Subject: robotic mower for wire-free gardens

Hello all,

We sell garden tools under our own brand and have them made under contract. Our customers dislike burying boundary wire, so next spring we want a wire-free robotic lawn mower that finds its place by RTK satellite signals. It must work with the RTK base we already sell, which sends its corrections by LoRa radio, and it must keep its way when trees hide part of the sky.

It should look after 700 m² and cut all of it at least every two days. We want a cut strip of 180 mm or more, a cutting height the owner can set from 25 to 50 mm without tools, and slopes up to 25 %. It lives outdoors in sun and rain for five seasons and gets hosed clean, so IP45.

It has to fit our existing charging station: at most 680 mm long, 420 mm wide and 280 mm high. The station's two sprung contacts reach over the mower's nose, 113 mm apart and 160 mm above the ground, and give 21 V at up to 3 A. The mower may weigh 10 kg at most, and the owner must be able to carry it in one hand.

Children and pets will be near it. It must satisfy EN 50636-2-107, notice what it drives into, and have one obvious stop control. The blades must stand still within 2 s of a stop or a lift.

Our repair partners have a screwdriver and a hex key. Blades, wheels and battery must be changeable with those.

We plan 40,000 a year. The mower has to leave the factory for 300 euros or less, without station and base. How and where it is made is up to you and the contractor.

Regards,
Product management, garden

## Design

The strip and the station set the frame. A 200 mm cutting circle gives slack over the 180 asked. Driving at 0.46 m/s in 180 mm lanes, 700 m² takes 700 / (0.18 × 0.46) = 8,450 s, or 2.35 h. Over five seasons of 26 weeks with 3.5 passes a week, that is about 1,070 h of running. Small motors' brushes are often worn out by then, so all three motors are brushless.

**Two wheels that must climb wet grass**

I take 8.9 kg as the mass, 87 N. On 25 % the slope pulls back with 21 N, and grass drag at an assumed 0.15 adds 13 N. On 103 mm wheels, shared by two, that is 34 × 0.103 / 2 = 1.75 N m each. A 42 mm planetary gearmotor at 100:1 gives 2.5 N m rated, 6 peak and 43 rpm, which is the 0.46 m/s.

Four driven wheels would grip better, but two more gearmotors of 0.55 kg bring the mower to 10.0 kg before their wheels and drivers, and the cost aim speaks against them too. So two large wheels drive and steer, and two 70 mm castors follow. Castors in front would meet every edge first, and a 35 mm radius can't climb a 35 mm step. The battery lies ahead of the axle to hold about two thirds of the weight on the drive wheels. Uphill about 49 N is left there, against 21 N of slope pull and 5 N of castor drag, so the lugs need a friction of about 0.53. That has to be tried on wet turf.

Each wheel's middle stands 41.5 mm outside its gearbox. Two 10 x 22 x 6 bearings in a separate mount carry it, with their middles 5 and 11 mm from the gearbox face. At 29 N a wheel, the outer one sees 29 × 36.5 / 6 = 176 N, about a seventh of its static rating. A 200 N knock at a kerb takes it to 1.2 kN, just under that rating, but sideways at the tread it gives 200 × 103 / 6 = 3.4 kN. The bearings must stand further apart. A sintered steel hub takes the torque off the shaft's flat and passes it to the plastic wheel through three screws.

**A cutting deck that gives way**

One disc sits behind the axle, between the wheels and the castors. A fixed bar blade would put the whole rotor's energy into a stone or a toe. Three thin blades swing on shoulder screws instead and fold back. The motor turns the disc directly: 60 W at 2,800 rpm is 0.2 N m, and the tips run at 29 m/s. The blade circle ends more than 80 mm inside the skirt at the sides. Under the guard, combs with gaps of 10 mm or less and two skids reach 6 mm below the blades, so a hump lifts the deck before it meets steel.

A motor for the cutting height would add a drive, a driver and a sensor. The cost aim settles that: the owner turns a dial under the lid. Its cam raises the deck 40 mm in 300 degrees, in six settings from 20 to 60 mm, and leaves it free to float up at least 12 mm more. The deck's 8 N or so on the cam's 21 degree ramp tries to turn it with 0.06 N m. A ball detent of at least 18 N, 14 mm off the axis, holds about 0.25.

The motor sits in a nylon cup with two rails in acetal guides. At the lowest cut 76 mm of each rail is guided. The cam lifts 41 mm off the axis, which would jam only above a friction of 76 / (2 × 41) = 0.93. A hump under the comb pushes 110 mm off the axis and would jam above 0.35. Greased acetal stays well below both.

**Keeping the hose out**

Sealing the outer body would mean sealing round the lid, the stop button and the camera pod. I seal an inner box instead: a tub and a cover with 14 screws and one silicone ring, 3.8 mm high in a groove 3 mm deep. The painted shell over it needn't be tight. A rubber bellows closes the gap between tub and moving deck. The stop button carries two magnets that work two sensors through the cover's wall, so it needs no hole. Its two channels take the drivers' enable line away without help from the software.

Satellite fixes alone fail under trees, so two cameras with a lamp look ahead from a pod with a brow over their window. The satellite antenna lies high at the tail, under plastic.

In front, a bumper slides back 9 mm against springs and then two rubber buffers. At full speed it has to absorb ½ × 8.9 × 0.46² = 0.94 J. I estimate 0.8 J for the buffers at 260 N; the springs and a last stop take the rest. More travel would be kinder, but its end posts already come within 2 mm of the lugs. Its lower edge runs level at 54 mm, because an arch in the middle would let things up to 79 mm high slip under. Much lower, the nose would scrape: when the wheels meet a 25 % slope, its foot lies 13 mm ahead of the axle, and the lawn under the nose is (198 − 13) × 0.25 = 46 mm up.

Two fins on the nose carry the charging contacts, 113 mm apart, with their bare edges between 157 and 166 mm up. At the tail a grip over a 32 mm deep recess takes the hand.

**Materials and making**

At 40,000 a year a moulding tool pays for itself quickly, so nearly every body part is injection moulded. Tub, cover and drive wheels are glass-filled polypropylene, which is cheap and hardly takes up water. What the sun sees is mostly ASA. Glass-filled nylon goes where heat or load asks for it: cup, disc, bellows ring and castor forks. The drive mounts are PBT, because their bearing seats must not swell. Stampings, headed pins and two sintered hubs make up most of the steel that isn't bought. Motors, bearings, shaft seals, the 18 V 5 Ah pack, vision computer and satellite receiver are bought.

The main board lies flat over the gearmotors with plugs round its edge. The blade motor's leads have a loop for the deck's travel. The shell's two leads end in sealed plugs on the cover, with enough slack to lift the shell 150 mm first.

Assembly runs from the tub outward: drives, cam, guides, bellows and blade motor; then skirt, castors and boards; the cover; the prepared shell; bumper, wheels, cutting disc; and last the battery under its hatch.

**What holds and what doesn't yet**

- 700 m² in two days: met on paper for open lawn, missed for a strip of some 90 mm along walls. At the full rated 7 A the pack lasts 0.7 h and takes about 2 h to charge, so four runs need 11 h. Turning time is to be tested.
- Strip and height: met, 200 mm for 180 and 20 to 60 mm for 25 to 50.
- 25 % slope: met for torque; grip to be tested.
- Size: met, 609 x 380 x 250 mm in 680 x 420 x 280. Mass: met, 8.9 kg of 10.
- Carrying in one hand: the grip is there; to be tested with gloves.
- Base and tree cover: LoRa radio and cameras are fitted; to be tested.
- Station contacts: met in place; wear to be tested.
- Noticing what it drives into: fitted at the front for things standing 55 mm or taller, its switching to be tested; missed for lower ones, which pass under the bumper, for rails that hang above its top at 102.5 mm, at the flanks and when it backs up.
- One obvious stop control: met, a red button on top.
- IP45, EN 50636-2-107 and the 2 s stop: to be tested. Missed for a lift by the nose: only the tail's castors feel a lift, and tilt tells nothing until the nose is some 130 mm up, past the 25 % slope. The drive wheels need lift sensors too.
- Five seasons: to be tested; missed for the pack at full load, as 1,070 h / 0.7 h makes some 1,500 charges and such cells usually last 300 to 500. It needs longer-lived cells, or product management's word on spare packs.
- Service: met. Blades take a 3 mm hex key; wheels and battery take a screwdriver, once the wheel's snap-on cover is off.
- 40,000 a year: the processes suit it; mould cycles and assembly time have to be worked out.
- 300 euros: not costed; parts and labour must be priced before release. Two driven wheels, the hand dial and the moulded chassis serve it.

Only the front senses touch, flanks and tail don't, and things under 55 mm slip below the bumper; with children and pets about, that can't stay. Before release the skirt must sense touch too, at added cost. It is screwed fast to the tub, so how to hang it so that it gives, and what senses that, has to be worked out. The low and the overhanging things must be noticed as well. The slope leaves the bumper only 8 mm more to go down, so the way to do it has to be worked out too, and tried on humps and with a dummy hand. The model has neither yet.

Some weak spots stay open. The blades stop 90 mm short of the wheel covers, so a strip along walls stays uncut. Moving them outward would bring them nearer to feet, so I ask product management: may the owner trim that strip by hand? The bumper is stiff after its 9 mm; its end posts must move forward to give it more. The stop button needs about 20 N at its rear edge, by estimate, against 10 in the middle, and wants softer springs. The battery sits behind six screws, which suits a workshop better than an owner.

design.py (build123d, millimetres) builds the pieces and their assembly, and ends with product, the parts list, where each made piece names the folder of its shop programs. Its other words: bodies: what moves as one, the first standing still; joins: how the copies of a body hold; joints: a tree, each at 0 in the pose drawn; holds_by: the pair that keeps a setting, or hand, or load; lifted: off the floor for this move; stops: copies that meet at the end of a range; followers: pushed along until they touch; rolls: how it runs on the floor; springs: their two ends; cables: drawn only; order: each copy with the way it comes from, and how far; show: about six seconds of the product at work; along: threaded on before the wire is fixed; slings: cloth or cord fast to two bodies; bends: pressed aside as the other moves; limbs: a latch, tab or flap that bends as part of its piece; yearly: how many are made in a year; spec: the ratings, loads, sizes and flows of such a product; turn: leaves its place by turning; drives: what moves each axis. Part 1 of 4:

FILE: design.py
"""Wire-free RTK robotic lawn mower: two driven front wheels, two castors, one floating disc.

x points forward, y to the mower's left, z up; the origin lies on the ground under the drive axle.
Body mouldings are drawn in place; parts that repeat or turn are drawn about their own axis.
"""
import math
from functools import cache

from build123d import *


# ---------------------------------------------------------------- general
WALL = 2.5                       # mouldings
DRAFT = 1.5
SHUT_OFF = 4                     # the lean of edges at which one half of a mould shuts on the other
COVE, RIB_COVE = 1.2, 0.8        # inside corners between walls, and at the roots of ribs
SIDES = (-1, 1)                  # right, left
UP = (Align.CENTER, Align.CENTER, Align.MIN)
DOWN = (Align.CENTER, Align.CENTER, Align.MAX)
AXLE_Z = 103
ARCH_R = 111

# ---------------------------------------------------------------- shell
SHELL_WALL = 3
STATIONS, PATCH = 57, 7          # upright sections, fanned from tail to nose, and how many one face spans
FAN_X, FAN_HALF = -112, 172      # the spine from which they spread
# Height of the top along the middle (x, z); it falls to the sides by y * y / CAMBER.
CROWN = [(-385, 222), (-358, 233), (-325, 242), (-280, 248), (-215, 250), (-136, 248), (-56, 239.5), (13, 224), (70, 204.5), (124, 183), (150, 172)]
CAMBER = 1200
LEDGE_DEPTH, LEDGE_WIDTH, LEDGE_LEAN = 6.5, 22, 0.1
PANEL_GAP = 0.7                  # round the top panel; at its foot it keeps room for the gate's vestige
# Character lines of the left half, tail to nose. The panel's line is (x, y, how far the panel stands proud);
# the others are (x, y, z, size of the blend along the line).
PANEL_LINE = [(-358, 0, 0.6), (-353, 48, 0.6), (-340, 77, 0.6), (-312, 86, 0.6), (-234, 95, 1), (-136, 99, 3.5), (-38, 96, 5.2), (49, 89, 5.2),
              (88, 83, 5.2), (110, 71, 5.2), (121, 42, 5.2), (124, 0, 5.2)]
BAND_LINE = [(-369, 0, 228.5, 20), (-364, 52, 228, 20), (-350, 90, 227, 12), (-320, 106, 230, 3), (-255, 114, 236, 2), (-172, 119, 237, 2), (-92, 118, 229.5, 2),
             (-5, 114, 213, 2), (60, 108, 193, 2), (105, 101, 172, 2), (135, 95, 154, 2), (155, 84, 145, 4), (168, 50, 143, 9), (174, 0, 142.5, 9)]
VALLEY_LINE = [(-372, 0, 225, 9), (-330, 115, 222, 9), (-200, 140, 224, 30), (-100, 141, 219, 30), (-45, 134, 213, 24), (10, 124, 203, 7), (60, 117, 185, 4),
               (103, 109, 165, 3), (136, 101, 148, 3), (158, 89, 141, 3), (173, 52, 139, 9), (179, 0, 138.5, 9)]
CREST_LINE = [(-376, 0, 223, 9), (-335, 128, 216, 9), (-200, 152, 214, 30), (-120, 155, 210, 30), (-72, 158, 216, 9), (-20, 163, 223, 3), (17, 165, 222, 2), (53, 163, 212, 2),
              (96, 151, 189, 1.5), (126, 133, 164, 1.5), (146, 116, 147, 1.5), (160, 99, 138.5, 1.5), (173, 74, 135, 1.5), (182, 38, 134, 1.5), (185, 0, 134, 1.5)]
SHOULDER_LINE = [(-380, 0, 222, 2), (-374, 59, 221, 2), (-354, 114, 217, 2), (-319, 146, 212, 1.5), (-261, 159, 207, 1.5), (-202, 167, 201, 1.5), (-143, 175, 194, 1.5),
                 (-105, 180, 191, 5), (-75, 184, 194, 5), (-45, 186.5, 208, 2), (0, 188, 217, 1.5), (45, 187.5, 207.5, 1.5), (78, 184.5, 187, 2), (101, 175, 167, 9),
                 (124, 156, 150, 25), (154, 118, 134, 25), (173, 78, 129, 9), (182.5, 39, 129, 9), (185.5, 0, 129, 9)]
KNEE_LINE = [(-395, 0, 180, 12), (-389, 59, 177, 12), (-365, 121, 163, 12), (-325, 154, 150, 5), (-262, 164, 145, 2), (-190, 172, 139, 2), (-130, 178.5, 134, 2),
             (-70, 186, 132, 4), (0, 190, 134, 4), (60, 190, 134, 4), (93, 187, 138, 12), (112, 178, 136, 25), (133, 154, 130, 25), (154, 121, 125, 25),
             (173, 81, 124, 9), (182.5, 39, 124, 9), (185.7, 0, 124, 9)]
CHIN_LINE = [(-398, 0, 150, 12), (-392, 59, 148, 12), (-368, 123, 142, 9), (-327, 157, 136, 3), (-262, 167, 132, 2), (-190, 174.5, 129, 2), (-130, 180.5, 125, 2),
             (-70, 187, 120, 4), (0, 190.5, 118, 4), (60, 190.5, 115, 4), (95, 189, 111, 4), (113, 182.5, 109, 4), (134, 157, 109, 2), (154, 121.5, 118.5, 1),
             (173.3, 81, 119.5, 1), (183, 39, 119.5, 1), (186, 0, 119.5, 1)]
HEM_LINE = [(-399, 0, 118), (-393, 59, 118), (-369, 123.5, 118), (-327.5, 158, 118), (-262, 167.5, 117), (-190, 175, 115), (-130, 181, 113.5),
            (-70, 187.5, 110), (0, 191, 107), (60, 191, 105), (95, 189.5, 104), (113, 182.7, 104), (134, 157, 104), (152, 120.3, 104),
            (170, 79.5, 104), (179.5, 38.5, 104), (182.5, 0, 104)]
FENDER_FADE = (-150, -70)        # the fender grows out of the shoulder between these x
NOSE_FADE, NOSE_UPRIGHT = (84, 128), 112
SHOULDER_BULGE = 0.045
HEM_WALL = 1.3                   # the chin's recess is taken out of the wall
GRIP_NOTCH = [(-124, 100), (-124, 117), (-88, 156), (88, 156), (124, 117), (124, 100)]
TRIM_OUTLINE = [(-148, 196), (-138, 193), (-116, 200), (-92, 189), (0, 188.6, 3000), (92, 189), (116, 200), (138, 193), (148, 196), (114, 211.5), (60, 216.5), (-60, 216.5), (-114, 211.5)]
TRIM_PANEL = [(-140, 184), (140, 184), (134, 195.5), (110, 204.5), (60, 208.5), (-60, 208.5), (-110, 204.5), (-134, 195.5)]     # lies back under the trim's upper strip
TRIM_RECESS, TRIM_STEP = 1.2, 1.2
GRIP_LIP = (64, 56, 112)         # half its width at the hem and at its edge, and the height of that edge

# ---------------------------------------------------------------- screws (thread-forming, pan head) and their clearance holes
SMALL, MEDIUM, LARGE = 2.9, 3.5, 4.2
CLEAR = {SMALL: 3.3, MEDIUM: 3.9, LARGE: 4.6}
M4_CLEAR = 4.5
BOARD = 1.6                      # circuit boards

# ---------------------------------------------------------------- skirt, bumper, tail
BELT_LINE = [(-409.5, 0, 108), (-398, 81, 108), (-366, 145, 108), (-342, 167, 108), (-313, 180, 108), (-275, 184, 107.5), (-200, 184, 106), (-125, 184.5, 105),
             (-60, 191, 102), (60, 196, 99), (135, 170, 99), (181, 92, 99), (196, 0, 99)]
SKIRT_BOTTOM, SKIRT_WALL = 54, 3
SKIRT_END = -113
HEM_GAP = 1.5
POST_LENGTH, POST_WIDTH, POST_Y, POST_TOP = 13, 16, 186.5, 106          # the posts that end skirt and bumper at the arches
HAND_RECESS = [(-92, 125), (-68, 84), (68, 84), (92, 125)]
HAND_BACK = -366                 # the recess reaches 32 under the grip
SKIRT_SCREWS = [(-135, 100), (-225, 98), (-285, 98)]
BUMPER_X, BUMPER_R = -77, 274    # centre and radius of its front
BUMPER_TOP, BUMPER_END = 102.5, 114

BUMPER_BROW = [(-156, 35), (156, 35), (78, 106), (-78, 106)]
BUMPER_TRAVEL = 9                # its posts then stand 2 off the lugs
BUMPER_GUIDES = [(136, 100, 8.6), (54, 131, 12)]                        # (x, y, width of the slot); the wide rear slots let it yaw
BUMPER_BUSH, BUMPER_COLLAR = (8, 20), 8                                 # sleeve and flange; depth of the slots
BUMPER_ARM = (18, 20)            # width, and depth at its root
BUMPER_SPRING, BUMPER_SPRING_Y, BUMPER_SPRING_Z = (111.5, 135), 14, 95.5     # from x to x
BUMPER_COIL = (8, 0.8)           # outside, wire
BUFFER, BUFFER_Y, BUFFER_Z = (5, 13, 22), 32, 90.5                      # bore, outside, length
BUMPER_MAGNETS, BUMPER_MAGNET, BUMPER_MAGNET_Z = (127.5, 66), (10, 5), 79.5
GRIP_SCREWS, GRIP_SHELF = (-371.5, 55), 120

# ---------------------------------------------------------------- top panel, lid, stop button
PANEL_SCREWS = [(-326, 67), (-240, 81), (-110, 85), (40, 76)]
PANEL_BOSS = 14                  # from the panel's surface down to the seat in the shell
WELL = [(-250.5, 0, 500), (-249.5, 59, 13.2), (-130, 65, 900), (-22.5, 65, 27)]
WELL_FLOOR = 214
LID = [(-247.5, 0, 500), (-246.5, 57.8, 15.5), (-130, 64.2, 900), (-58.8, 64.2, 1), (-58.8, 38, 4), (-81, 18, 6)]
LID_WALL, LID_RIB = 2, 7
HINGE_X, HINGE_Z, HINGE_Y, HINGE_PIN = -234, 242.6, 38, (3, 18)
HINGE_POST, HINGE_EYE, HINGE_SOCKET, HINGE_LUG = (9, 10), 3.3, 11, 3.4
HINGE_AHEAD = 2.6                # of the post's middle, from the pin
LID_RESTS, LID_MAGNET = (-67, 56, 233.6), (5, 2)                        # a pair of magnets at each rest keeps it shut
LID_OPEN = 97.4
BUTTON_END = 63.6                # its ends stand 1 off the well's walls, and stay clear of them as it rocks
BUTTON = [(-67, 26, 4), (-57.5, 36, 4), (-57.5, BUTTON_END, 1.5), (-23.4, BUTTON_END, 26)]
BUTTON_PROUD, BUTTON_HUMP, BUTTON_TRAVEL = 1.5, 6.5, 5
BUTTON_STEMS, BUTTON_MAGNETS = (-44, 46), (-44, 17)
BUTTON_SEAT, BUTTON_TIP, BUTTON_COIL = 232, 204, (11, 0.7)
# Two cheeks and two sleeves guide the magnets' stems fore and aft; sideways they let the button rock when it is pressed at one end
BUTTON_CHEEKS = (7.4, 21, 234.5)                                        # their middles from the stems, half their length, their top
BUTTON_SLEEVE, SLEEVE_WALL = (8.6, 10, 208), 2                          # its slot along x and along y, its foot
STEM_SLOT = (7.5, 8.2)           # along x and along y: the two screwed stems lean in these as it rocks

# ---------------------------------------------------------------- camera pod
POD_BRIM = [(38, 50, 2), (50, 67, 4), (113, 66.4, 20), (124, 0, 150)]
POD_BACK = (13, 48)
POD_TILT, POD_BRIM_Z, POD_RISE = 3.3, 234.5, 5                          # the brim's plane, and the top above it
POD_FOOT = [(55, 64, 2), (95, 62.5, 19), (104, 0, 170)]
POD_FOOT_Z = 186
POD_CHEEK = [(55, 195), (88, 233)]                                      # the cheek's slanted front edge (x, z)
POD_PLATE = (29.5, 67.5, 45)
POD_GROOVE = (1, 1)              # round the plate's plinth: width of its floor, depth
POD_SCREWS = (46, 36)
LENS_Y, LENS_Z, LENS_RING = 29.5, 208, 19.5
LENS_RIM = (1.5, 2, 0.4)         # width, height, chamfer
WINDOW_X, WINDOW_SIZE = 95, (96, 24)
WINDOW_COVE, WINDOW_PLAY = 0.6, 0.2                                     # the corner of its seat, and the gap round it
WINDOW_GATE = 0.4                # room for the gate's vestige on its upper edge, under the brow
WINDOW_SILL, LAMP_LENS = (19, 14, 2.4), (11, 0.7)                       # half widths at foot and top, height; diameter, height
CAMERA_BOARD_X, CAMERA_BOSS_X, CAMERA_SCREW_Y = 75, 84, 15
CASE_SIZE, CASE_BACK, CASE_WALL, CASE_RIM = (88, 22), 60, 2, 3          # inside its mouth
CASE_GASKET, CASE_GAP = 2, 1.4   # the foam, free and squeezed

# ---------------------------------------------------------------- charging fins, rain sensor
FIN_AT, FIN_SLOPE = (152, 56.5, 155), 34
FIN_BASE, FIN_THICK = (37, 11), 5
FIN_BLADE = [(-16, 7), (17, -13.8), (17, -0.3), (3, 10), (-16, 10.3)]
FIN_TAB = 6.3                    # takes a push-on receptacle 6.3 x 0.8, DIN 46244
FIN_CONTACT = [(-FIN_TAB / 2, -24), (FIN_TAB / 2, -24), (FIN_TAB / 2, -4), (15, -3), (15.6, 1.6), (3.4, 11), (-FIN_TAB / 2, 11)]
FIN_SCREWS = [(-10.5, -5), (10.5, -19)]                                 # (x, height of the seat)
CONTACT_THICK, CONTACT_HOLES = 0.8, [(1, 4, 2.5), (0, -20, 1.7)]        # one keys it in the plastic, one latches the receptacle
RAIN_PIN = [(0, -9), (1, -9), (1.25, -8.6), (1.25, 0), (2.25, 0), (2.25, 1), (1.25, 1), (1.25, 3.6), (1, 4), (0, 4)]
RAIN_AT, RAIN_FLOOR, RAIN_PINS, RAIN_SCREWS = (-210, -106.5), 232, 4.8, 19

# ---------------------------------------------------------------- drive wheels (drawn about z, outer face up)
WHEEL_R, WHEEL_WIDTH, WHEEL_Y = 103, 35, 150                            # WHEEL_Y: the inner face
RIM_R, RIM_INNER, TREAD_R = 89, 86, 93
LUGS, SPOKES, SPOKE_TURN = 24, 5, 100
WEB_Z, WEB, RIB_FOOT = 15, 3.5, 3
HUB_CIRCLE, HUB_PILOT = 15, 14
BARB_Z, BARB, BARB_TURN = 26.5, 0.8, 180                                # the cover's five catches
GATE_FLAT = RIM_INNER - 0.8      # on the cover's skirt: the gate's vestige stays clear of the rim
COVER_FOOT = 23                  # its skirt stands on ten ribs
HUB_CAP = (22, 17, 12.5, 5)      # radii of its foot, its face and the badge's recess; height over the rim
POCKET = [(23, -7), (81, -25), (83, 0), (80, 22), (23, 9)]

# ---------------------------------------------------------------- chassis
TUB = [(-362, 68), (-330, 110), (-100, 118, 300), (84, 118), (112, 86)]
TUB_R, TUB_WALL, TUB_COVE = 22, 3.5, 1.8
RIM_Z, FLOOR_Z, BELLY_Z, BELLY_X = 140, 118, 60, -36
FLANGE, FLANGE_Z = 14, 133.5
SEAL_GROOVE, SEAL_COVE, SEAL_SIZE = (-1, 3.6), 0.7, (3, 3.8)
COVER_SCREWS = [(122, 45), (68, 128), (-60, 128), (-180, 125.3), (-262, 122.4), (-353, 96.5), (-372, 14)]
SHELL_SCREWS = [(134, 78, RIM_Z + TUB_WALL), (-150, 146, 198), (-300, 137, 200)]   # (x, y, height of the seat)
SHELL_SLIP = 1.2                 # each way along the slots for the shell's bosses and screws
DOME_Z, DECK_Z = 162, 206.5
DECK = (-335, -18, 66)
TROUGH_Z, TROUGH_WIDTH, TROUGH_WALL = 198.2, 12, 2                      # the stop button's magnets dip into two troughs, which drain forward
BAY, BAY_TOP = (25, 95.5, 57), 102
BATTERY, BATTERY_Y = (68, 100, 38), -5.5                                # its plug lies in the room on its left
BATTERY_PAD, GASKET = (20, 15, 3), (1.2, 5.2, 2)                        # the gasket: from, to round the bay; thickness
HATCH_SCREWS = [(35, -70), (35, 70), (70, -70), (70, 70), (BAY[0] - 9, 0), (BAY[1] + 9, 0)]
BATTERY_LEAD = (75, 48)
GROMMET_HOLE, GROMMET_BORE, LEAD_D = 14, 6, 4                           # the plugs of a finished lead pass the hole
SOCKETS, SOCKET_HOLE = (24, 92), 16.2                                   # M12, A-coded: cameras on the right; fins and rain sensor on the left
SOCKET_FLANGE, SOCKET_TAIL, PLUG_REACH, PLUG_ELBOW, PLUG_ARM = (20, 4), 15, 8.5, 26, 29
VENT_AT, VENT_HOLE = (-260, 88), 12

# ---------------------------------------------------------------- wheel drives
DRIVE_Y = 126                    # the gearbox's face
DRIVE_D, DRIVE_LENGTH, DRIVE_SHAFT, DRIVE_CIRCLE = 42, 98, 10, 18
SHAFT_END = 8                    # all three motors; it has a flat
FACE_RING, FACE_GROOVE = (44, 2), (21.7, 24.4, 1.5)                     # the O-ring that seals a drive; its groove's radii and depth
MOUNT_SCREWS, MOUNT_THICK = (28, 19), 4
DRIVE_PLAY = 0.02                # off the shaft: the bearings slide over it, and retaining compound fills the gap
DRIVE_BEARING, DRIVE_SEAT = (10, 22, 6), 21.94                          # 6900; its seat is too deep to mould without draft, and is bored
SEAL_AT = 16                     # shaft seal 10 x 22 x 7, from the gearbox's face
SEAL_LEAD = (8.5, 2)             # the shaft's cone, 20 degrees to DIN 3760: small diameter, length
HUB_AT, HUB_LENGTH, HUB_D, HUB_NECK, HUB_FLANGE = 25, 17, 42, 18, 5
HUB_SEAT = WHEEL_Y + WEB_Z - DRIVE_Y - HUB_AT

# ---------------------------------------------------------------- cutting unit (drawn from the blades' plane)
DISC_X, CUT_HEIGHT = -152, 44
CUT_LOW, CUT_HIGH, FLOAT = 20, 60, 12
DISC_R, BLADE_CIRCLE, BLADES = 82, 74, 3
BLADE, BLADE_HOLE, BLADE_CORNER, BLADE_BEVEL = (35, 18, 0.6), 5.8, 0.5, 20
BLADE_SCREW = (4.5, -2.6, 2.75, 1, 7)                                   # radius and z of head and shoulder, z of the tip
BLADE_TIP = 25.5                 # from the pivot: the corners sweep 200
DISC_SEAT, DISC_SCREW_CIRCLE = 12.5, 13
INSERT_HOLE, INSERT_BOSS, INSERT_LENGTH = 5.6, 12.4, 6                  # heat-set inserts M4, 6.3 over the knurl
GUARD_Z, GUARD_R, GUARD_RIM = 26, 108, 4
SKID_Z, SKID_Y = -6, (78, 86)    # skids and comb end 3.4 under the blade screws; a skid's ramp runs between these y
COMB_R, COMB_PITCH, COMB_THICK, COMB_TEETH = (103, 113), 12, 2.4, 13
CUP_Z, CUP_TOP, CUP_R = 30, 131, 31
CUP_NOTCH = (16, 30)             # lets the leads out: width, depth
RAIL_WIDTH, RAIL_TIP, RAIL_TOP, RAIL_PLAY = 12, 35.5, 160, 0.25
GROOVE_FLOOR = RAIL_TIP + 0.5    # leaves the nylon cup room to swell between its two guides
CUTTER_D, CUTTER_LENGTH, CUTTER_SHAFT, CUTTER_CIRCLE = 52, 52, 10, 19
CUTTER_SHOULDER = (9.6, 0.2)     # the disc's hub is clamped against it: its diameter, and the length of its chamfer
FOLLOWER_Z, FOLLOWER_R = 112, 2
# At the lowest cut 76 of each rail lie in its guide. The cam lifts 41 off the axis and the comb 110; greased, neither locks it.
GUIDE_Z, GUIDE_FOOT, GUIDE_SIZE = (103.5, 196), 131, (9, 31.5, 38.8)    # from the ground; half its width, y of its mouth and its back
GUIDE_SCREWS = [(-15, 48), (15, 48), (0, 70)]
BOOT_WALL, BOOT_FOLDS, BOOT_RADII, BOOT_BEND = 0.8, 4, (41.5, 51.5), 1.2
BOOT_BEAD, BOOT_GAP = (53.5, 2.4, 2.5), 2                               # radius, width, free height; the ring squeezes it by a fifth
RING_RADII, RING_CIRCLE, RING_SCREWS, RING_THICK, RING_WALL = (52, 65), 60, 6, 3, 8
CAM_X, CAM_Z, CAM_R, CAM_TURN = -213, 126, 22, 300
SETTINGS, DETENT_R, DETENT_TURN = 6, 14, 150
PLUNGER, PLUNGER_TOP, DETENT_HOLE = (6, 15, 5), CAM_Z - 0.5, 3.5         # diameter, length, ball
DIAL_Z, DIAL_R = 217, 23
CAM_RING, GLAND = (12, 2), (15.2, 2.6)                                  # the O-ring that seals the cam's shaft; its gland's diameter and width
GLAND_LEAD, GLAND_ANGLE = 1.5, 18                                       # cones on the shaft and in the gland's mouth lead it in, ISO 3601-2
GLAND_TOP = DIAL_Z - 0.3 - GLAND_LEAD

# ---------------------------------------------------------------- castors (drawn from the ground under the stem)
CASTOR_AT, CASTOR_TRAIL, CASTOR_R, CASTOR_WIDTH = (-321, 82), 22, 35, 26
STEM_D, STEM_TIP, FORK_CROWN, FORK_TOP, STEM_TOP, CASTOR_DROP = 7.7, 7.4, 78, 92, 138, 5
CASTOR_SEAT, CASTOR_BOSS = (93, 127), 16
BUSH_BORE, BUSH_SEAT = 8, 10     # the stem keeps 0.2 of play in a swollen bush, and drops by its own weight
STEM_CLIP, AXLE_CLIP = (6, 12, 0.7), (5, 11, 0.7)                       # DIN 6799: groove, outside, thickness
CASTOR_BEARING, CASTOR_BORE = (6, 15, 5), 14.91                         # 696, and its seat as moulded

# ---------------------------------------------------------------- boards
MAIN_AT, MAIN_SIZE = (-18, 0, 131), (140, 150)
MAIN_SCREWS = [(-81, 68), (45, 53)]
KEYPAD_AT, KEYPAD_SIZE, KEYPAD_SCREWS = (-76, 0, 193), (80, 74), [(-94, 22), (-64, 15)]
KEY_X, KEY_PITCH, KEYS, SWITCH_HEIGHT = -80, 15, 4, 3.1                  # Omron B3FS-100xP
DISPLAY_X, DISPLAY_SIZE = -102, (14, 34)
HALL_SIZE, HALL_SCREW, HALL_PEG = (28, 16), -9.5, -2.5
CASTOR_HALL_Z, BUMPER_HALL = 142, (92, 70, 79)
PLATE_SIZE, PLATE_SCREWS, PLATE_THICK, MODULE_SCREW = (72, 104), (29, 45), 1.5, 18
SINK_BASE, SINK_FIN, SINK_PITCH = 3.5, 7, 6
VISION_AT, ANTENNA_AT = (-66, 0, 179), (-288, 0, 186)
CAMERA_SIZE = (20, 86)
HALL_SENSOR, HALL_PLUG, KEYPAD_PLUG = 9.5, 3.5, -48
PLUG_DEPTH, POWER_PLUG_DEPTH, PLUG_Z = 5, 12, MAIN_AT[2] + BOARD + 3
# The main board's plugs: the way each one faces, and its place along that edge.
PLUGS = {"battery": (0, 0), "right motor": (0, -23), "left motor": (0, 23), "right bumper": (0, -64), "left bumper": (0, 64), "charge": (0, 41), "thermistor": (0, -41),
         "blade motor": (180, -32), "blade sensors": (180, -12), "left lift": (90, -67), "keypad": (90, -48), "antenna": (90, -24), "rain": (90, -2),
         "right lift": (-90, -67), "vision": (-90, -24)}


# ================================================================ drawing helpers
def slope(degrees):
    return math.tan(math.radians(degrees))


def eased(x, x0, x1):
    t = min(max((x - x0) / (x1 - x0), 0), 1)
    return t * t * (3 - 2 * t)


def both(points):
    """Each point and its twin on the other side."""
    return [(p[0], s * p[1], *p[2:]) for p in points for s in SIDES]


def closed(half):
    """A whole outline from its left half, which runs from tail to nose."""
    return [(p[0], -p[1], *p[2:]) for p in half if p[1]] + half[::-1]


def rect(x0, x1, y0, y1):
    return [(x0, y0), (x1, y0), (x1, y1), (x0, y1)]


def polar(radius, count, start=0.0):
    return [(radius * math.cos(a), radius * math.sin(a)) for a in (math.radians(start + 360 * k / count) for k in range(count))]


def outline(corners, radius=0.0, grow=0.0, z=0.0):
    """An anticlockwise polygon with round corners, grown all round; a corner may bring its own radius."""
    points, bends = [Vector(c[0], c[1], z) for c in corners], []
    for k, p in enumerate(points):
        a, b = (p - points[k - 1]).normalized(), (points[(k + 1) % len(points)] - p).normalized()
        turn = math.atan2(a.cross(b).Z, a.dot(b))
        out = Vector(a.Y + b.Y, -a.X - b.X).normalized()
        p += out * (grow / math.cos(turn / 2))
        r = corners[k][2] if len(corners[k]) > 2 else radius
        r = r and max(r + grow * math.copysign(1, turn), 0.3)
        leg = r * abs(math.tan(turn / 2))
        bends.append((p - a * leg, p - out * math.copysign(r / math.cos(turn / 2) - r, turn), p + b * leg))
    edges = []
    for k, (start, middle, end) in enumerate(bends):
        edges.append(Edge.make_line(bends[k - 1][2], start))
        if (end - start).length > 1e-6:
            edges.append(Edge.make_three_point_arc(start, middle, end))
    return Wire(edges)


def pad(corners, radius, z0, z1, draft=DRAFT, grow=0.0, on=Plane.XY):
    """A drafted block: the outline lies at z0 and narrows toward z1."""
    ends = (grow, z0), (grow - abs(z1 - z0) * slope(draft), z1)
    return Solid.make_loft([on * outline(corners, radius, g, z) for g, z in ends], ruled=True)


def peg(at, d, z0, z1, draft=1.0, on=Plane.XY):
    """A drafted round boss or core pin: d across at z0, narrowing toward z1."""
    base = Plane(on.from_local_coords((at[0], at[1], z0)), x_dir=on.x_dir, z_dir=on.z_dir * math.copysign(1, z1 - z0))
    if not draft:
        return Solid.make_cylinder(d / 2, abs(z1 - z0), base)
    return Solid.make_cone(d / 2, d / 2 - abs(z1 - z0) * slope(draft), abs(z1 - z0), base)


def boss(at, screw, tip, root, depth=None, on=Plane.XY, draft=0):
    """A screw boss from its free end to its root, and its pilot hole, which is cored to the root unless a depth is given."""
    way = math.copysign(1, root - tip)
    return peg(at, 2 * screw, tip, root, -0.5 - draft / 2, on), peg(at, round(0.8 * screw + draft / 6, 1), tip - way, tip + way * (depth or abs(root - tip) - 1), draft, on)


def rib(a, b, thick, z0, z1, draft=0.5):
    """A drafted rib from a to b, with its root at z0."""
    along = Vector(b[0] - a[0], b[1] - a[1])
    return pad(rect(0, along.length, -thick / 2, thick / 2), 0, z0, z1, draft, on=Plane((a[0], a[1], 0), x_dir=along, z_dir=(0, 0, 1)))


def turned(profile, at=(0, 0)):
    """A profile of (radius, z) turned about an upright axis; a corner may bring its own fillet."""
    face = Face(Plane((at[0], at[1], 0), x_dir=(1, 0, 0), z_dir=(0, -1, 0)) * outline(profile) if any(p[2:] for p in profile)
                else Wire.make_polygon([(at[0] + r, at[1], z) for r, z in profile]))
    return Solid.revolve(face, 360, Axis((at[0], at[1], 0), (0, 0, 1)))


def creases(part, where=lambda at: True, inside=True):
    """The sharp inside corners of a part, or its outside edges, whose middles lie where this says."""
    met, found = {}, []
    for face in part.faces():
        for edge in face.edges():
            if where(edge @ 0.5):
                normal = face.normal_at(edge @ 0.5)
                if edge in met and normal.get_angle(met[edge]) > 30 and (normal.cross(edge % 0.5).dot(met[edge]) > 0) == inside:
                    found.append(edge)
                met[edge] = normal
    return found


def at_height(*heights):
    return lambda at: any(abs(at.Z - z) < 0.01 for z in heights)


def fair(rows, loop=False, steps=24):
    """Close points on a smooth curve through the rows."""
    n = len(rows)
    spans = [(rows[k], rows[(k + 1) % n], math.dist(rows[k][:2], rows[(k + 1) % n][:2])) for k in range(n if loop else n - 1)]
    rates = [[(v - u) / h for u, v in zip(a, b)] for a, b, h in spans]
    ways = [rates[min(k, len(rates) - 1)] for k in range(n)]
    for _ in range(25):
        for k in range(n) if loop else range(1, n - 1):
            g, h = spans[k - 1][2], spans[k][2]
            ways[k] = [(h * (3 * p - u) + g * (3 * q - v)) / (2 * (g + h)) for p, q, u, v in zip(rates[k - 1], rates[k], ways[k - 1], ways[(k + 1) % n])]
    return [[(1 + 2 * t) * (1 - t) ** 2 * u + t * (1 - t) ** 2 * h * p + t * t * (3 - 2 * t) * v + t * t * (t - 1) * h * q for u, v, p, q in zip(a, b, ways[k], ways[(k + 1) % n])]
            for k, (a, b, h) in enumerate(spans) for t in (i / steps for i in range(steps))] + [list(spans[-1][1])]


@cache
def fan():
    """Each station's foot on the spine and its outward direction."""
    turns = [math.pi * k / (STATIONS - 1) for k in range(STATIONS)]
    return [(Vector(FAN_X - FAN_HALF * math.cos(t), 0, 0), Vector(-0.9 * math.cos(t) ** 3, abs(round(math.sin(t), 9)), 0).normalized()) for t in turns]


def stationed(line):
    """A character line where it crosses each station."""
    points, found = fair(closed(line), loop=True), []
    for foot, way in fan():
        x, dx, dy = foot.X, way.X, way.Y
        side = [(p[0] - x) * dy - p[1] * dx for p in points]
        k = next(k for k, p in enumerate(points[:-1]) if side[k] * side[k + 1] <= 0 and side[k] != side[k + 1] and (p[0] - x) * dx + p[1] * dy > 0)
        found.append([u + (v - u) * side[k] / (side[k] - side[k + 1]) for u, v in zip(points[k], points[k + 1])])
    return found


def tangents(points):
    """The run of a line from station to station; it crosses the middle plane square."""
    whole = [Vector(points[1].X, -points[1].Y, points[1].Z), *points, Vector(points[-2].X, -points[-2].Y, points[-2].Z)]
    return [(b - a) / 2 for a, b in zip(whole, whole[2:])]


def moved_out(points, by, up=0.0):
    """A line moved outward in plan, each point within its station, and upward."""
    return [p + way * (by / way.dot(Vector(-t.Y, t.X, 0).normalized())) + Vector(0, 0, up) for p, t, (_, way) in zip(points, tangents(points), fan())]


def level(points, z):
    return [Vector(p.X, p.Y, z) for p in points]


def sunk(lines, depth):
    """The lines of a faceted skin, moved into it by depth."""
    out = []
    for k, line in enumerate(lines):
        row = []
        for i, (p, t) in enumerate(zip(line, tangents(line))):
            normals = [(lines[j + 1][i] - lines[j][i]).cross(t).normalized() * -1 for j in (k - 1, k) if 0 <= j < len(lines) - 1]
            p = p - (normals[0] + normals[-1]) * (depth / (1 + normals[0].dot(normals[-1])))
            square = Vector(fan()[i][1].Y, -fan()[i][1].X, 0)
            row.append(p - t * ((p - line[i]).dot(square) / t.dot(square)))
        out.append(row)
    return out


def blended(lines, sizes):
    """The same skin with a blend along each inner line: three lines in place of one."""
    out = [lines[0]]
    for before, line, after, size in zip(lines, lines[1:], lines[2:], sizes):
        rows = []
        for a, p, b, s in zip(before, line, after, size):
            leg = (max(s, 1) ** -4 + (0.48 * (a - p).length) ** -4 + (0.48 * (b - p).length) ** -4) ** -0.25
            rows.append((p + (a - p).normalized() * leg, p, p + (b - p).normalized() * leg))
        out.append(tuple(zip(*rows)))
    return out + [lines[-1]]


def backward(lines):
    return [line[::-1] if isinstance(line, tuple) else line for line in lines[::-1]]


def poles(points, first):
    """The Bezier poles of a line over one patch: it meets every station and runs on smoothly into the next patch."""
    def way(i):
        near = [points[abs(k) if k < STATIONS else 2 * STATIONS - 2 - k] for k in range(i - 2, i + 3)]
        a, b, _, c, d = (p if 0 <= k < STATIONS else Vector(p.X, -p.Y, p.Z) for k, p in enumerate(near, i - 2))
        return ((c - b) * 8 - (d - a)) / 12

    n, start, end = PATCH + 2, points[first], points[first + PATCH]
    known = {0: start, 1: start + way(first) * (PATCH / n), n - 1: end - way(first + PATCH) * (PATCH / n), n: end}
    rows = []
    for i in range(1, PATCH):
        share = [math.comb(n, k) * (i / PATCH) ** k * (1 - i / PATCH) ** (n - k) for k in range(n + 1)]
        rows.append(share[2:-2] + list(points[first + i] - sum((p * share[k] for k, p in known.items()), Vector())))
    for k in range(len(rows)):
        pivot = [v / rows[k][k] for v in rows[k]]
        rows = [pivot if j == k else [v - row[k] * w for v, w in zip(row, pivot)] for j, row in enumerate(rows)]
    return [known[0], known[1], *(Vector(*row[-3:]) for row in rows), known[n - 1], known[n]]


def ring(lines, last=STATIONS - 1):
    """The solid whose section runs through these lines, from the tail along both sides; a tuple of three lines is a blend."""
    groups, faces = [line if isinstance(line, tuple) else [line] for line in lines], []
    for first in range(0, last, PATCH):
        nets = [[poles(line, first) for line in group] for group in groups]
        faces += [Face.make_bezier_surface([nets[k - 1][-1], net[0]]) for k, net in enumerate(nets)]
        faces += [Face.make_bezier_surface(net) for net in nets if len(net) > 1]
    if last < STATIONS - 1:                              # a ring that stops short is closed in that station's plane
        ends = [[line[last] for line in group] for group in groups]
        faces.append(Face(Wire([Edge.make_line(ends[k - 1][-1], c[0]) for k, c in enumerate(ends)] + [Edge.make_bezier(*c) for c in ends if len(c) > 1])))
    solid = Solid(Shell(faces + [f.mirror(Plane.XZ) for f in faces]))
    return solid.fix() if solid.volume < 0 else solid


def plan(points, z0, z1, draft=0.0):
    """An upright prism inside a line that runs right round the mower; it narrows toward z1."""
    def wire(line):
        half = [Edge.make_bezier(*poles(line, first)) for first in range(0, STATIONS - 1, PATCH)]
        return Wire(half + [e.mirror(Plane.XZ) for e in half])
    return Solid.make_loft([wire(level(points, z0)), wire(level(moved_out(points, -abs(z1 - z0) * slope(draft)), z1))], ruled=True)


ACROSS = Plane.YZ                # sketches in (y, z), raised along x
ALONG = Plane.XZ                 # sketches in (x, z), raised toward the right (-y)


# ================================================================ the skin
@cache
def crown_points():
    return fair(CROWN, steps=60)


def top(x, y=0.0):
    """Height of the top panel's surface."""
    (x0, z0), (x1, z1) = next((a, b) for a, b in zip(crown_points(), crown_points()[1:]) if b[0] >= x)
    return z0 + (z1 - z0) * (x - x0) / (x1 - x0) - y * y / CAMBER


@cache
def top_face():
    xs = [CROWN[0][0] + 1 + k * (CROWN[-1][0] - CROWN[0][0] - 2) / 19 for k in range(20)]
    return Shell.make_loft([Wire([Edge.make_spline([(x, y, top(x, y)) for x in xs], parameters=xs)]) for y in (-125, 0, 125)]).face()


def layer(upper, lower=-140):
    """What lies between two heights, each counted from the top panel's surface."""
    return Solid.extrude(top_face().translate((0, 0, upper)), (0, 0, lower - upper))


def on_top(points, dz):
    return [Vector(p.X, p.Y, top(p.X, p.Y) + dz) for p in points]


@cache
def skin():
    """The shell's lines from the panel down to the hem, and the sizes of their blends."""
    rows = [stationed(line) for line in (BAND_LINE, VALLEY_LINE, CREST_LINE, SHOULDER_LINE, KNEE_LINE, CHIN_LINE, HEM_LINE)]
    lines = [[Vector(x, y, top(x, y) - proud) for x, y, proud in stationed(PANEL_LINE)]] + [[Vector(*p[:3]) for p in row] for row in rows]
    for i, (band, shoulder) in enumerate(zip(lines[1], lines[4])):
        grown, chord = eased(lines[3][i].X, *FENDER_FADE), shoulder - band
        bulge = fan()[i][1] * -chord.Z + Vector(0, 0, chord.dot(fan()[i][1]))
        for k in (2, 3):
            lines[k][i] = lines[k][i] * grown + (band + chord * ((k - 1) / 3) + bulge * SHOULDER_BULGE) * (1 - grown)
    sizes = [[p[3] for p in row] for row in rows[:-1]]
    for i, (_, way) in enumerate(fan()):                 # ahead of the arch one convex face runs from the crest to the chin
        crest, chin = lines[3][i], lines[6][i]
        grown = eased(chin.X, *NOSE_FADE)
        for k, u in ((4, 0.68), (5, 0.36)):
            z = max(NOSE_UPRIGHT + u * (crest.Z - NOSE_UPRIGHT), chin.Z + 0.9 * u * (crest.Z - chin.Z))
            spot = Vector(chin.X, chin.Y, z) - way * ((chin - crest).dot(way) * ((z - NOSE_UPRIGHT) / (crest.Z - NOSE_UPRIGHT)) ** 1.8) if grown else chin
            lines[k][i] = spot * grown + lines[k][i] * (1 - grown)
    for k in (5, 6, 7):                                  # the flank keeps its draft; only the chin recedes
        for i, (_, way) in enumerate(fan()):
            above, here = lines[k - 1][i], lines[k][i]
            short = (above - here).dot(way) + (above.Z - here.Z) * slope(DRAFT)
            if short > 0 and (k < 7 or here.X < ARCH_R + 20):
                lines[k][i] = here + way * short
    return lines, sizes


def lining(depth, at_hem):
    """The shell's skin moved inward by depth, with the draft that its core needs."""
    lines, sizes = skin()
    inner = sunk(lines, depth)
    for i, (_, way) in enumerate(fan()):
        hem, chin = lines[7][i], lines[6][i]
        recess = max((chin - hem).dot(way), 0)
        inner[7][i] = Vector(inner[7][i].X, inner[7][i].Y, hem.Z) + way * min(recess, depth - at_hem)
        for k in (6, 5, 4, 3):
            over = (inner[k][i] - inner[k + 1][i]).dot(way) + (inner[k][i].Z - inner[k + 1][i].Z) * slope(1)
            inner[k][i] -= way * max(over, 0)
    inner[0] = [a + (b - a) * 0.45 for a, b in zip(inner[0], inner[1])]
    return [on_top(moved_out(lines[0], -LEDGE_WIDTH + depth / 20), -LEDGE_DEPTH - depth), on_top(moved_out(lines[0], depth * 0.7), -LEDGE_DEPTH - depth * 1.05), *blended(inner, sizes)]


@cache
def mid_wall():
    return [line for group in lining(SHELL_WALL / 2, HEM_WALL / 2) for line in (group[::2] if isinstance(group, tuple) else [group])]


def under_shell(solid, at, dz=0.0):
    """Ends a boss dz above the middle of the shell's wall at that place."""
    lines, spot = mid_wall(), Vector(at[0], abs(at[1]))
    for inner, outer in zip(lines, lines[1:]):
        for i in range(STATIONS - 1):
            corners = [inner[i], inner[i + 1], outer[i + 1], outer[i]]
            if all((b - a).cross(spot - a).Z > 0 for a, b in zip(corners, corners[1:] + corners[:1])):
                middle, normal = sum(corners, Vector()) / 4, (corners[2] - corners[0]).cross(corners[3] - corners[1])
                side = math.copysign(1, at[1])
                return solid.split(Plane((middle.X, side * middle.Y, middle.Z + dz), z_dir=(normal.X, side * normal.Y, normal.Z)), Keep.BOTTOM)


def under_top(solid, at, dz):
    """Ends a boss at dz from the top panel's surface."""
    x, y = at[:2]
    return solid.split(Plane((x, y, top(x, y) + dz), z_dir=(top(x - 1, y) - top(x + 1, y), top(x, y - 1) - top(x, y + 1), 2)), Keep.BOTTOM)


def arch(grow=0.0):
    """The wheel arches: round above the axle, open below it."""
    r = ARCH_R + grow
    edges = [Edge.make_three_point_arc((r, AXLE_Z + 4), (0, AXLE_Z + r), (-r, AXLE_Z + 4)), *Wire.make_polygon([(-r, AXLE_Z + 4), (-r - 4, 0), (r + 4, 0), (r, AXLE_Z + 4)], close=False).edges()]
    return [Solid.extrude(ALONG.offset(s * 168) * Face(Wire(edges)), (0, -s * 120, 0)) for s in SIDES]


def tail_skin(outer, inner, k, z0, z1):
    """A curved slab between two depths in the tail's facet under line k, from z0 up to z1."""
    upper, lower = skin()[0][k:k + 2]
    high, low = ([a + (b - a) * ((z - a.Z) / (b.Z - a.Z)) if a.X < -200 else a for a, b in zip(upper, lower)] for z in (z1, z0))
    return ring([moved_out(high, -outer), moved_out(low, -outer), moved_out(low, -inner), moved_out(high, -inner)], last=14)


def trim_zone(grow=0.0):
    return pad(TRIM_OUTLINE, 1.5, -300, -420, -0.5, grow - 0.6, ACROSS)


def tool_sets(pairs):
    """Splits (solid, hole) pairs into the solids and the holes."""
    return [p[0] for p in pairs], [p[1] for p in pairs]


def panel_seats():
    return [(x, y, round(top(x, y) - PANEL_BOSS)) for x, y in both(PANEL_SCREWS)]


def fin_slope(dz):
    """The plane of the bonnet at a fin, in the fin's own coordinates, raised by dz."""
    return Plane((0, 0, dz), x_dir=(1, 0, -slope(FIN_SLOPE)), z_dir=(slope(FIN_SLOPE), 0, 1))


def fin_plate(grow, lower, upper):
    prism = pad(rect(-FIN_BASE[0] / 2, FIN_BASE[0] / 2, -FIN_BASE[1] / 2, FIN_BASE[1] / 2), 3.5, 30, -30, 0.5, grow + 0.25)
    return prism.split(fin_slope(lower), Keep.TOP).split(fin_slope(upper), Keep.BOTTOM)


def fin_places():
    return [Pos(*p) for p in both([FIN_AT])]


def rain_oval(length, width, z0, z1, draft):
    x, y = RAIN_AT
    return pad(rect(x - length / 2, x + length / 2, y - width / 2, y + width / 2), width / 2 - 0.2, z0, z1, draft)


# ================================================================ shell and trim
@cache
def make_shell():
    lines, sizes = skin()
    ledge = [on_top(moved_out(lines[0], by), -LEDGE_DEPTH) for by in (-LEDGE_WIDTH, -LEDGE_LEAN)]
    rain_screws = [(RAIN_AT[0] + s * RAIN_SCREWS, RAIN_AT[1]) for s in SIDES]
    fin_seats = [(x + dx, y, z + dz) for x, y, z in both([FIN_AT]) for dx, dz in FIN_SCREWS]
    hanging = [*[under_shell(peg(p, 2 * LARGE, p[2], p[2] + 45, -0.5), p) for p in both(SHELL_SCREWS)],
               *[under_shell(peg(p, 12.5, p[2] - WALL, p[2] + 14, -1), p) for p in panel_seats()],
               *[under_shell(peg(p, 12.5, p[2] - WALL, p[2] + 22, -1), p) for p in fin_seats], *[at * fin_plate(2.2, -6.6, -2.4) for at in fin_places()],
               *[under_shell(peg(p, 2 * SMALL, RAIN_FLOOR - 4, 245, -0.5), p) for p in rain_screws], under_shell(rain_oval(24, 14, RAIN_FLOOR, 245, -12), RAIN_AT)]
    with BuildPart() as shell:
        add(ring([*ledge, *blended(lines, sizes), *backward(lining(SHELL_WALL, HEM_WALL))]))
        add(hanging)
        add([*arch(), pad(GRIP_NOTCH[::-1], 8, -340, -420, -0.5, on=ACROSS), tail_skin(-12, TRIM_RECESS, 4, 182, 220) & trim_zone(),
             *[at * cut for at in fin_places() for cut in (fin_plate(0.15, -4.2, 8), pad(rect(-3.7, 3.7, -1.6, 1.6), 0.8, -26, 0, -0.5))], rain_oval(19, 9.5, RAIN_FLOOR - 0.5, 246, -22),
             *[peg(p, 7.8, p[2], p[2] + 16, -1) for p in panel_seats()], *[peg(p, 6.8, p[2], p[2] + 20, -1) for p in fin_seats]], mode=Mode.SUBTRACT)
        add([*[peg(p, CLEAR[MEDIUM], p[2] - 4, p[2] + 1, 0) for p in panel_seats()], *[peg(p, CLEAR[SMALL], p[2] - 4, p[2] + 1, 0) for p in fin_seats],
             *[under_shell(peg(p, 3.5, p[2] - 1, p[2] + 40, 0.6), p, -2) for p in both(SHELL_SCREWS)],
             *[peg(p, 2.3, RAIN_FLOOR - 5, RAIN_FLOOR + 4, 0) for p in rain_screws]], mode=Mode.SUBTRACT)
        add(rib((RAIN_AT[0], RAIN_AT[1] - 1), (RAIN_AT[0], RAIN_AT[1] + 8), 2.4, RAIN_FLOOR + 0.3, RAIN_FLOOR + 6, 2))    # parts the rain pins
    return shell.part


@cache
def make_tail_trim():
    with BuildPart() as trim:
        add(tail_skin(-0.4 - TRIM_STEP, TRIM_RECESS - 0.1, 4, 182, 220))
        add(pad(TRIM_OUTLINE, 1.5, -300, -420, 0.5, -0.6, ACROSS), mode=Mode.INTERSECT)
        add(tail_skin(-6, -0.4, 4, 181, 221) & pad(TRIM_PANEL, 3, -300, -420, -0.5, -0.6, ACROSS), mode=Mode.SUBTRACT)
    return trim.part


@cache
def make_tail_grip():
    """Fills the shell's notch; the fingers that carry the mower hook behind its lip and bear on its shelf."""
    x, hem, (root, edge, low) = GRIP_SCREWS[0], HEM_LINE[0][2], GRIP_LIP
    with BuildPart() as shelf:
        with BuildSketch(Plane.XZ):
            Polygon((-405, GRIP_SHELF - 0.3), (x + 7, GRIP_SHELF), (x + 7, GRIP_SHELF + 3), (-405, GRIP_SHELF + 3.4), align=None)
        extrude(amount=75, both=True)
        add(tail_skin(2.2, 40, 6, 110, 162), mode=Mode.INTERSECT)
    with BuildPart() as grip:
        add(tail_skin(1, 1 + WALL, 6, low - 2, 160))
        add(pad(GRIP_NOTCH[::-1], 8, -340, -420, 0.5, -0.4, ACROSS), mode=Mode.INTERSECT)
        add(pad([(-140, hem), (-root, hem), (-edge, low), (edge, low), (root, hem), (140, hem), (140, 170), (-140, 170)], 4, -340, -420, 0, on=ACROSS), mode=Mode.INTERSECT)
        add(shelf.part)
        fillet(creases(grip.part, lambda at: abs(at.Y) < 74), COVE)
        add([peg(p, CLEAR[LARGE], GRIP_SHELF - 1, GRIP_SHELF + 5, 0) for p in both([GRIP_SCREWS])], mode=Mode.SUBTRACT)
    return grip.part


# ================================================================ skirt and bumper
@cache
def skirt_lines():
    hem, belt = skin()[0][7], [Vector(*p) for p in stationed(BELT_LINE)]
    foot = level(moved_out(belt, 1.5), SKIRT_BOTTOM)
    return [moved_out(hem, -10, -HEM_GAP), moved_out(hem, -0.5, -HEM_GAP), belt, foot]


def skirt_lining(depth):
    lines = sunk(skirt_lines(), depth)
    return [moved_out(lines[0], depth / 20), *lines[1:-1], level(lines[-1], SKIRT_BOTTOM)]


def skirt_tabs():
    """Where the skirt's tabs are screwed to the tub: (x, y, height of the tab's top, y of its root)."""
    edge = skirt_lines()[0]
    near = [min(edge, key=lambda p: abs(p.X - x)) for x, _ in SKIRT_SCREWS]
    return [(x, y, round(p.Z - 0.6, 1), p.Y + 5) for (x, y), p in zip(SKIRT_SCREWS, near)]


def within_skirt(reach, last):
    """All that lies inside the middle of the skirt's wall, so far inward and up to this station."""
    middle, z = skirt_lining(SKIRT_WALL / 2), SKIRT_BOTTOM - 3
    inward = moved_out(middle[0], -reach)
    return ring([inward, *middle[1:-1], level(middle[-1], z), level(moved_out(inward, -(inward[0].Z - z) * slope(SHUT_OFF + 1)), z)], last=last)


def hand_recess(wall):
    """The pocket for the hand under the tail grip, or with a wall its outside."""
    scoop = pad(HAND_RECESS, 6, HAND_BACK + 8, -420, -1, wall, ACROSS)
    scoop = scoop.split(Plane((HAND_BACK + wall, 0, 100), z_dir=(1, 0, -slope(DRAFT))), Keep.BOTTOM)
    return scoop.fillet(COVE + wall, creases(scoop, lambda at: at.X > HAND_BACK - 5, inside=False))


def between_posts(x0, x1):
    """The room between the two posts of skirt or bumper, which widens downward."""
    half = POST_Y - POST_WIDTH
    edge = [(half + (POST_TOP - z) * slope(SHUT_OFF), z) for z in (SKIRT_BOTTOM - 10, POST_TOP + 20)]
    return pad([*edge, *[(-y, z) for y, z in edge[::-1]]], 0, x0, x1, 0, on=ACROSS)

def end_post(x0, x1, z1, side):
    """A post that closes skirt or bumper toward the arch, and its hollow, which opens away from the arch and inward."""
    behind, ahead = (10, 0) if x0 < 0 else (0, 10)
    post = pad(rect(x0, x1, *sorted((side * (POST_Y - POST_WIDTH - 6), side * POST_Y))), 4, SKIRT_BOTTOM - 0.5, z1, 0.8)
    return post.cut(between_posts(x0 - 1, x1 + 1)), pad(rect(x0 - behind, x1 + ahead, *sorted((side * (POST_Y - 26), side * POST_Y))), 4, SKIRT_BOTTOM - 1, z1 + 1 if behind else z1 - 4, 0.8, -WALL)


@cache
def make_skirt():
    lines, blends = skirt_lines(), [[2] * STATIONS] * 2
    posts = [post.cut(hollow) for post, hollow in (end_post(SKIRT_END - POST_LENGTH, SKIRT_END, POST_TOP, s) for s in SIDES)]
    with BuildPart() as skirt:
        add(ring([*blended(lines, blends), *backward(blended(skirt_lining(SKIRT_WALL), blends))], last=STATIONS // 2))
        with Locations((SKIRT_END - 2, 0, 0)):
            Box(100, 400, 300, align=(Align.MIN, Align.CENTER, Align.MIN), mode=Mode.SUBTRACT)
        add([*posts, hand_recess(WALL) & within_skirt(40, 14)])
        fillet(creases(skirt.part, lambda at: at.X < HAND_BACK - 14 and at.Z < 100), COVE)
        for x, y, z, root in skirt_tabs():
            for s in SIDES:
                tab = pad([(u, v, 4 if abs(v) < y else 0) for u, v in rect(x - 11, x + 11, *sorted((s * (y - 8), s * root)))], 0, z - WALL, z)
                tab = tab.fuse(*[rib((x + dx, s * (y - 3)), (x + dx, s * (root - 1)), 1.8, z - 1, z - 10) for dx in (-8.5, 8.5)])
                add(tab.fillet(RIB_COVE, creases(tab)))
        add([hand_recess(0), *[peg(p, CLEAR[MEDIUM], 100, 120, 0) for p in both(SKIRT_SCREWS)],
             *[peg(p, 9, 75, 90, 0) for p in both([GRIP_SCREWS])]], mode=Mode.SUBTRACT)                                  # drains, through which the grip is screwed on
    return skirt.part


def bumper_sweep(profile):
    """A profile of (distance behind the bumper's front, z) swept along its arc."""
    return turned([(BUMPER_R - back, *rest) for back, *rest in profile], (BUMPER_X, 0)).rotate(Axis((BUMPER_X, 0, 0), (0, 0, 1)), 180)


def behind_bumper():
    """All that lies behind the middle of the bumper's wall."""
    roof = BUMPER_TOP - WALL / 2
    return bumper_sweep([(2.1, SKIRT_BOTTOM - 5), (4.4, BUMPER_TOP - 4.2), (9.4, roof), (200, roof), (200, SKIRT_BOTTOM - 5)])


def guide_slot(guide, wall, z0, z1, draft):
    """The slot in which a guide's bush runs, or with a wall its collar. At rest the bush lies at its rear end."""
    x, y, width = guide
    return pad(rect(x - BUMPER_BUSH[0] / 2, x + BUMPER_BUSH[0] / 2 + BUMPER_TRAVEL + 0.6, y - width / 2, y + width / 2), 3.5, z0, z1, draft, wall)


@cache
def make_bumper():
    z, under, seat = BUMPER_TOP, BUMPER_TOP - WALL, BUMPER_SPRING[1]
    posts = [post.cut(hollow & behind_bumper()) for post, hollow in (end_post(BUMPER_END, BUMPER_END + POST_LENGTH - 2, z, s) for s in SIDES)]
    (rear, arm_y, _), (width, depth), (magnet, high) = BUMPER_GUIDES[1], BUMPER_ARM, BUMPER_MAGNET
    edge, low = TUB[-1][0] - (RIM_Z - z) * slope(DRAFT) + BUMPER_TRAVEL, z - BUMPER_COLLAR
    with BuildPart() as ribs:                            # they carry a low knock to the rear guides, and the buffers' push to the front wall
        add([rib((rear + 14, y), (200, y), 2.2, under + 1, z - depth) for _, y in both([(0, arm_y + s * (width / 2 - 2.2)) for s in SIDES])])
        add(pad([(rear + 22, low + 0.2), (BUMPER_END, z - depth - 1), (BUMPER_END, 60), (0, 60), (0, low + 0.2)], 0, -150, 150, 0, on=ALONG), mode=Mode.SUBTRACT)
        add([*[rib((seat + 1, y), (200, y), 1.8, under + 1, z - depth) for _, y in both([(0, BUMPER_SPRING_Y), (0, BUFFER_Y)])],
             pad(rect(seat, seat + WALL, -BUFFER_Y - 9, BUFFER_Y + 9), 0, under + 1, z - depth - 0.5, 0.5),
             *[rib((seat - 7, y), (seat + 1, y), 1.8, under + 1, under - 10) for _, y in both([(0, BUMPER_SPRING_Y + s * 5.2) for s in SIDES])],
             pad(rect(rear, 210, -150, 150), 0, under, under + 1.2, 0)])
        fillet(creases(ribs.part, at_height(under)), RIB_COVE)
        add(behind_bumper(), mode=Mode.INTERSECT)
    with BuildPart() as bumper:
        add(bumper_sweep([(0.8, SKIRT_BOTTOM), (3, z - 3.5), (9, z), (190, z), (190, under), (9.8, under, 2), (5.8, z - 5, 2), (3.8, SKIRT_BOTTOM)]))
        add(bumper_sweep([(-0.6, SKIRT_BOTTOM), (0.4, z - 6.5), (7, z - 1.5), (4.5, z - 5), (2.5, SKIRT_BOTTOM)]) & pad(BUMPER_BROW, 8, 100, 210, 0, 0, ACROSS))
        add(ribs.part)
        with BuildSketch():                              # an arm runs back along each side of the tub; the shelf's edge is the last stop
            Polygon(*closed([(edge, 0), (edge, arm_y - width / 2 - 12), (edge - 12, arm_y - width / 2), (rear, arm_y - width / 2), (rear, arm_y + width / 2),
                             (BUMPER_END - 4, arm_y + width / 2), (BUMPER_END + 4, 150), (BUMPER_END + 4, POST_Y - 2), (210, POST_Y - 2)]), align=None)
        extrude(amount=120, mode=Mode.INTERSECT)
        add([*posts, *[peg(p, magnet + 4.8, under + 1, BUMPER_MAGNET_Z) for p in both([BUMPER_MAGNETS])], *[guide_slot(p, 3.2, z, low, 1) for p in both(BUMPER_GUIDES)]])
        add([*[peg(p, magnet, z + 1, BUMPER_MAGNET_Z + high + 2) for p in both([BUMPER_MAGNETS])],
             *[peg(p, magnet + 0.05, BUMPER_MAGNET_Z - 1, BUMPER_MAGNET_Z + high, 0) for p in both([BUMPER_MAGNETS])], *[guide_slot(p, 0, z, low - 1, -0.5) for p in both(BUMPER_GUIDES)],
             *[peg(p, 9, z + 1, under - 1) for p in both(SHELL_SCREWS[:1])]], mode=Mode.SUBTRACT)                        # a driver reaches the shell's screws
    return bumper.part


@cache
def make_bumper_bush():
    """The bumper lies on its flange, at z = 0."""
    sleeve, flange = BUMPER_BUSH
    with BuildPart() as guide:
        add([peg((0, 0), sleeve, 0, BUMPER_COLLAR + 0.4, 0.5), peg((0, 0), flange, 0, -WALL, 2)])
        add(peg((0, 0), CLEAR[MEDIUM], -WALL, BUMPER_COLLAR + 1, 0), mode=Mode.SUBTRACT)
    return guide.part


def make_bumper_buffer():
    """Squeezed by a third, the two take 0.8 J at 260 N."""
    bore, outside, length = BUFFER
    return tube(bore, outside, 0, length)


# ================================================================ top panel, lid, stop button
def well(grow, z0, z1, draft=DRAFT):
    """The well under the lid: its outline lies at the crown and narrows downward."""
    room = pad(closed(WELL), 0, z0, z1, draft, grow)
    return room.fillet(COVE + grow, creases(room, at_height(z1), inside=False))


def pod_seats():
    return [(x, y, round(top(x, y)) - 3) for x, y in both([POD_SCREWS])]


def stem_slots(at, size, z0, z1, draft=0.0, grow=0.0):
    """The slots for a pair of the stop button's stems."""
    w, h = size
    return [pad(rect(x - w / 2, x + w / 2, y - h / 2, y + h / 2), w / 2 - 0.2, z0, z1, draft, grow) for x, y in both([at])]


def sleeve_slots(grow, z0, z1, draft):
    """The slots for the stop button's magnet stems, or grown the sleeves round them."""
    return stem_slots(BUTTON_MAGNETS, BUTTON_SLEEVE[:2], z0, z1, draft, grow)
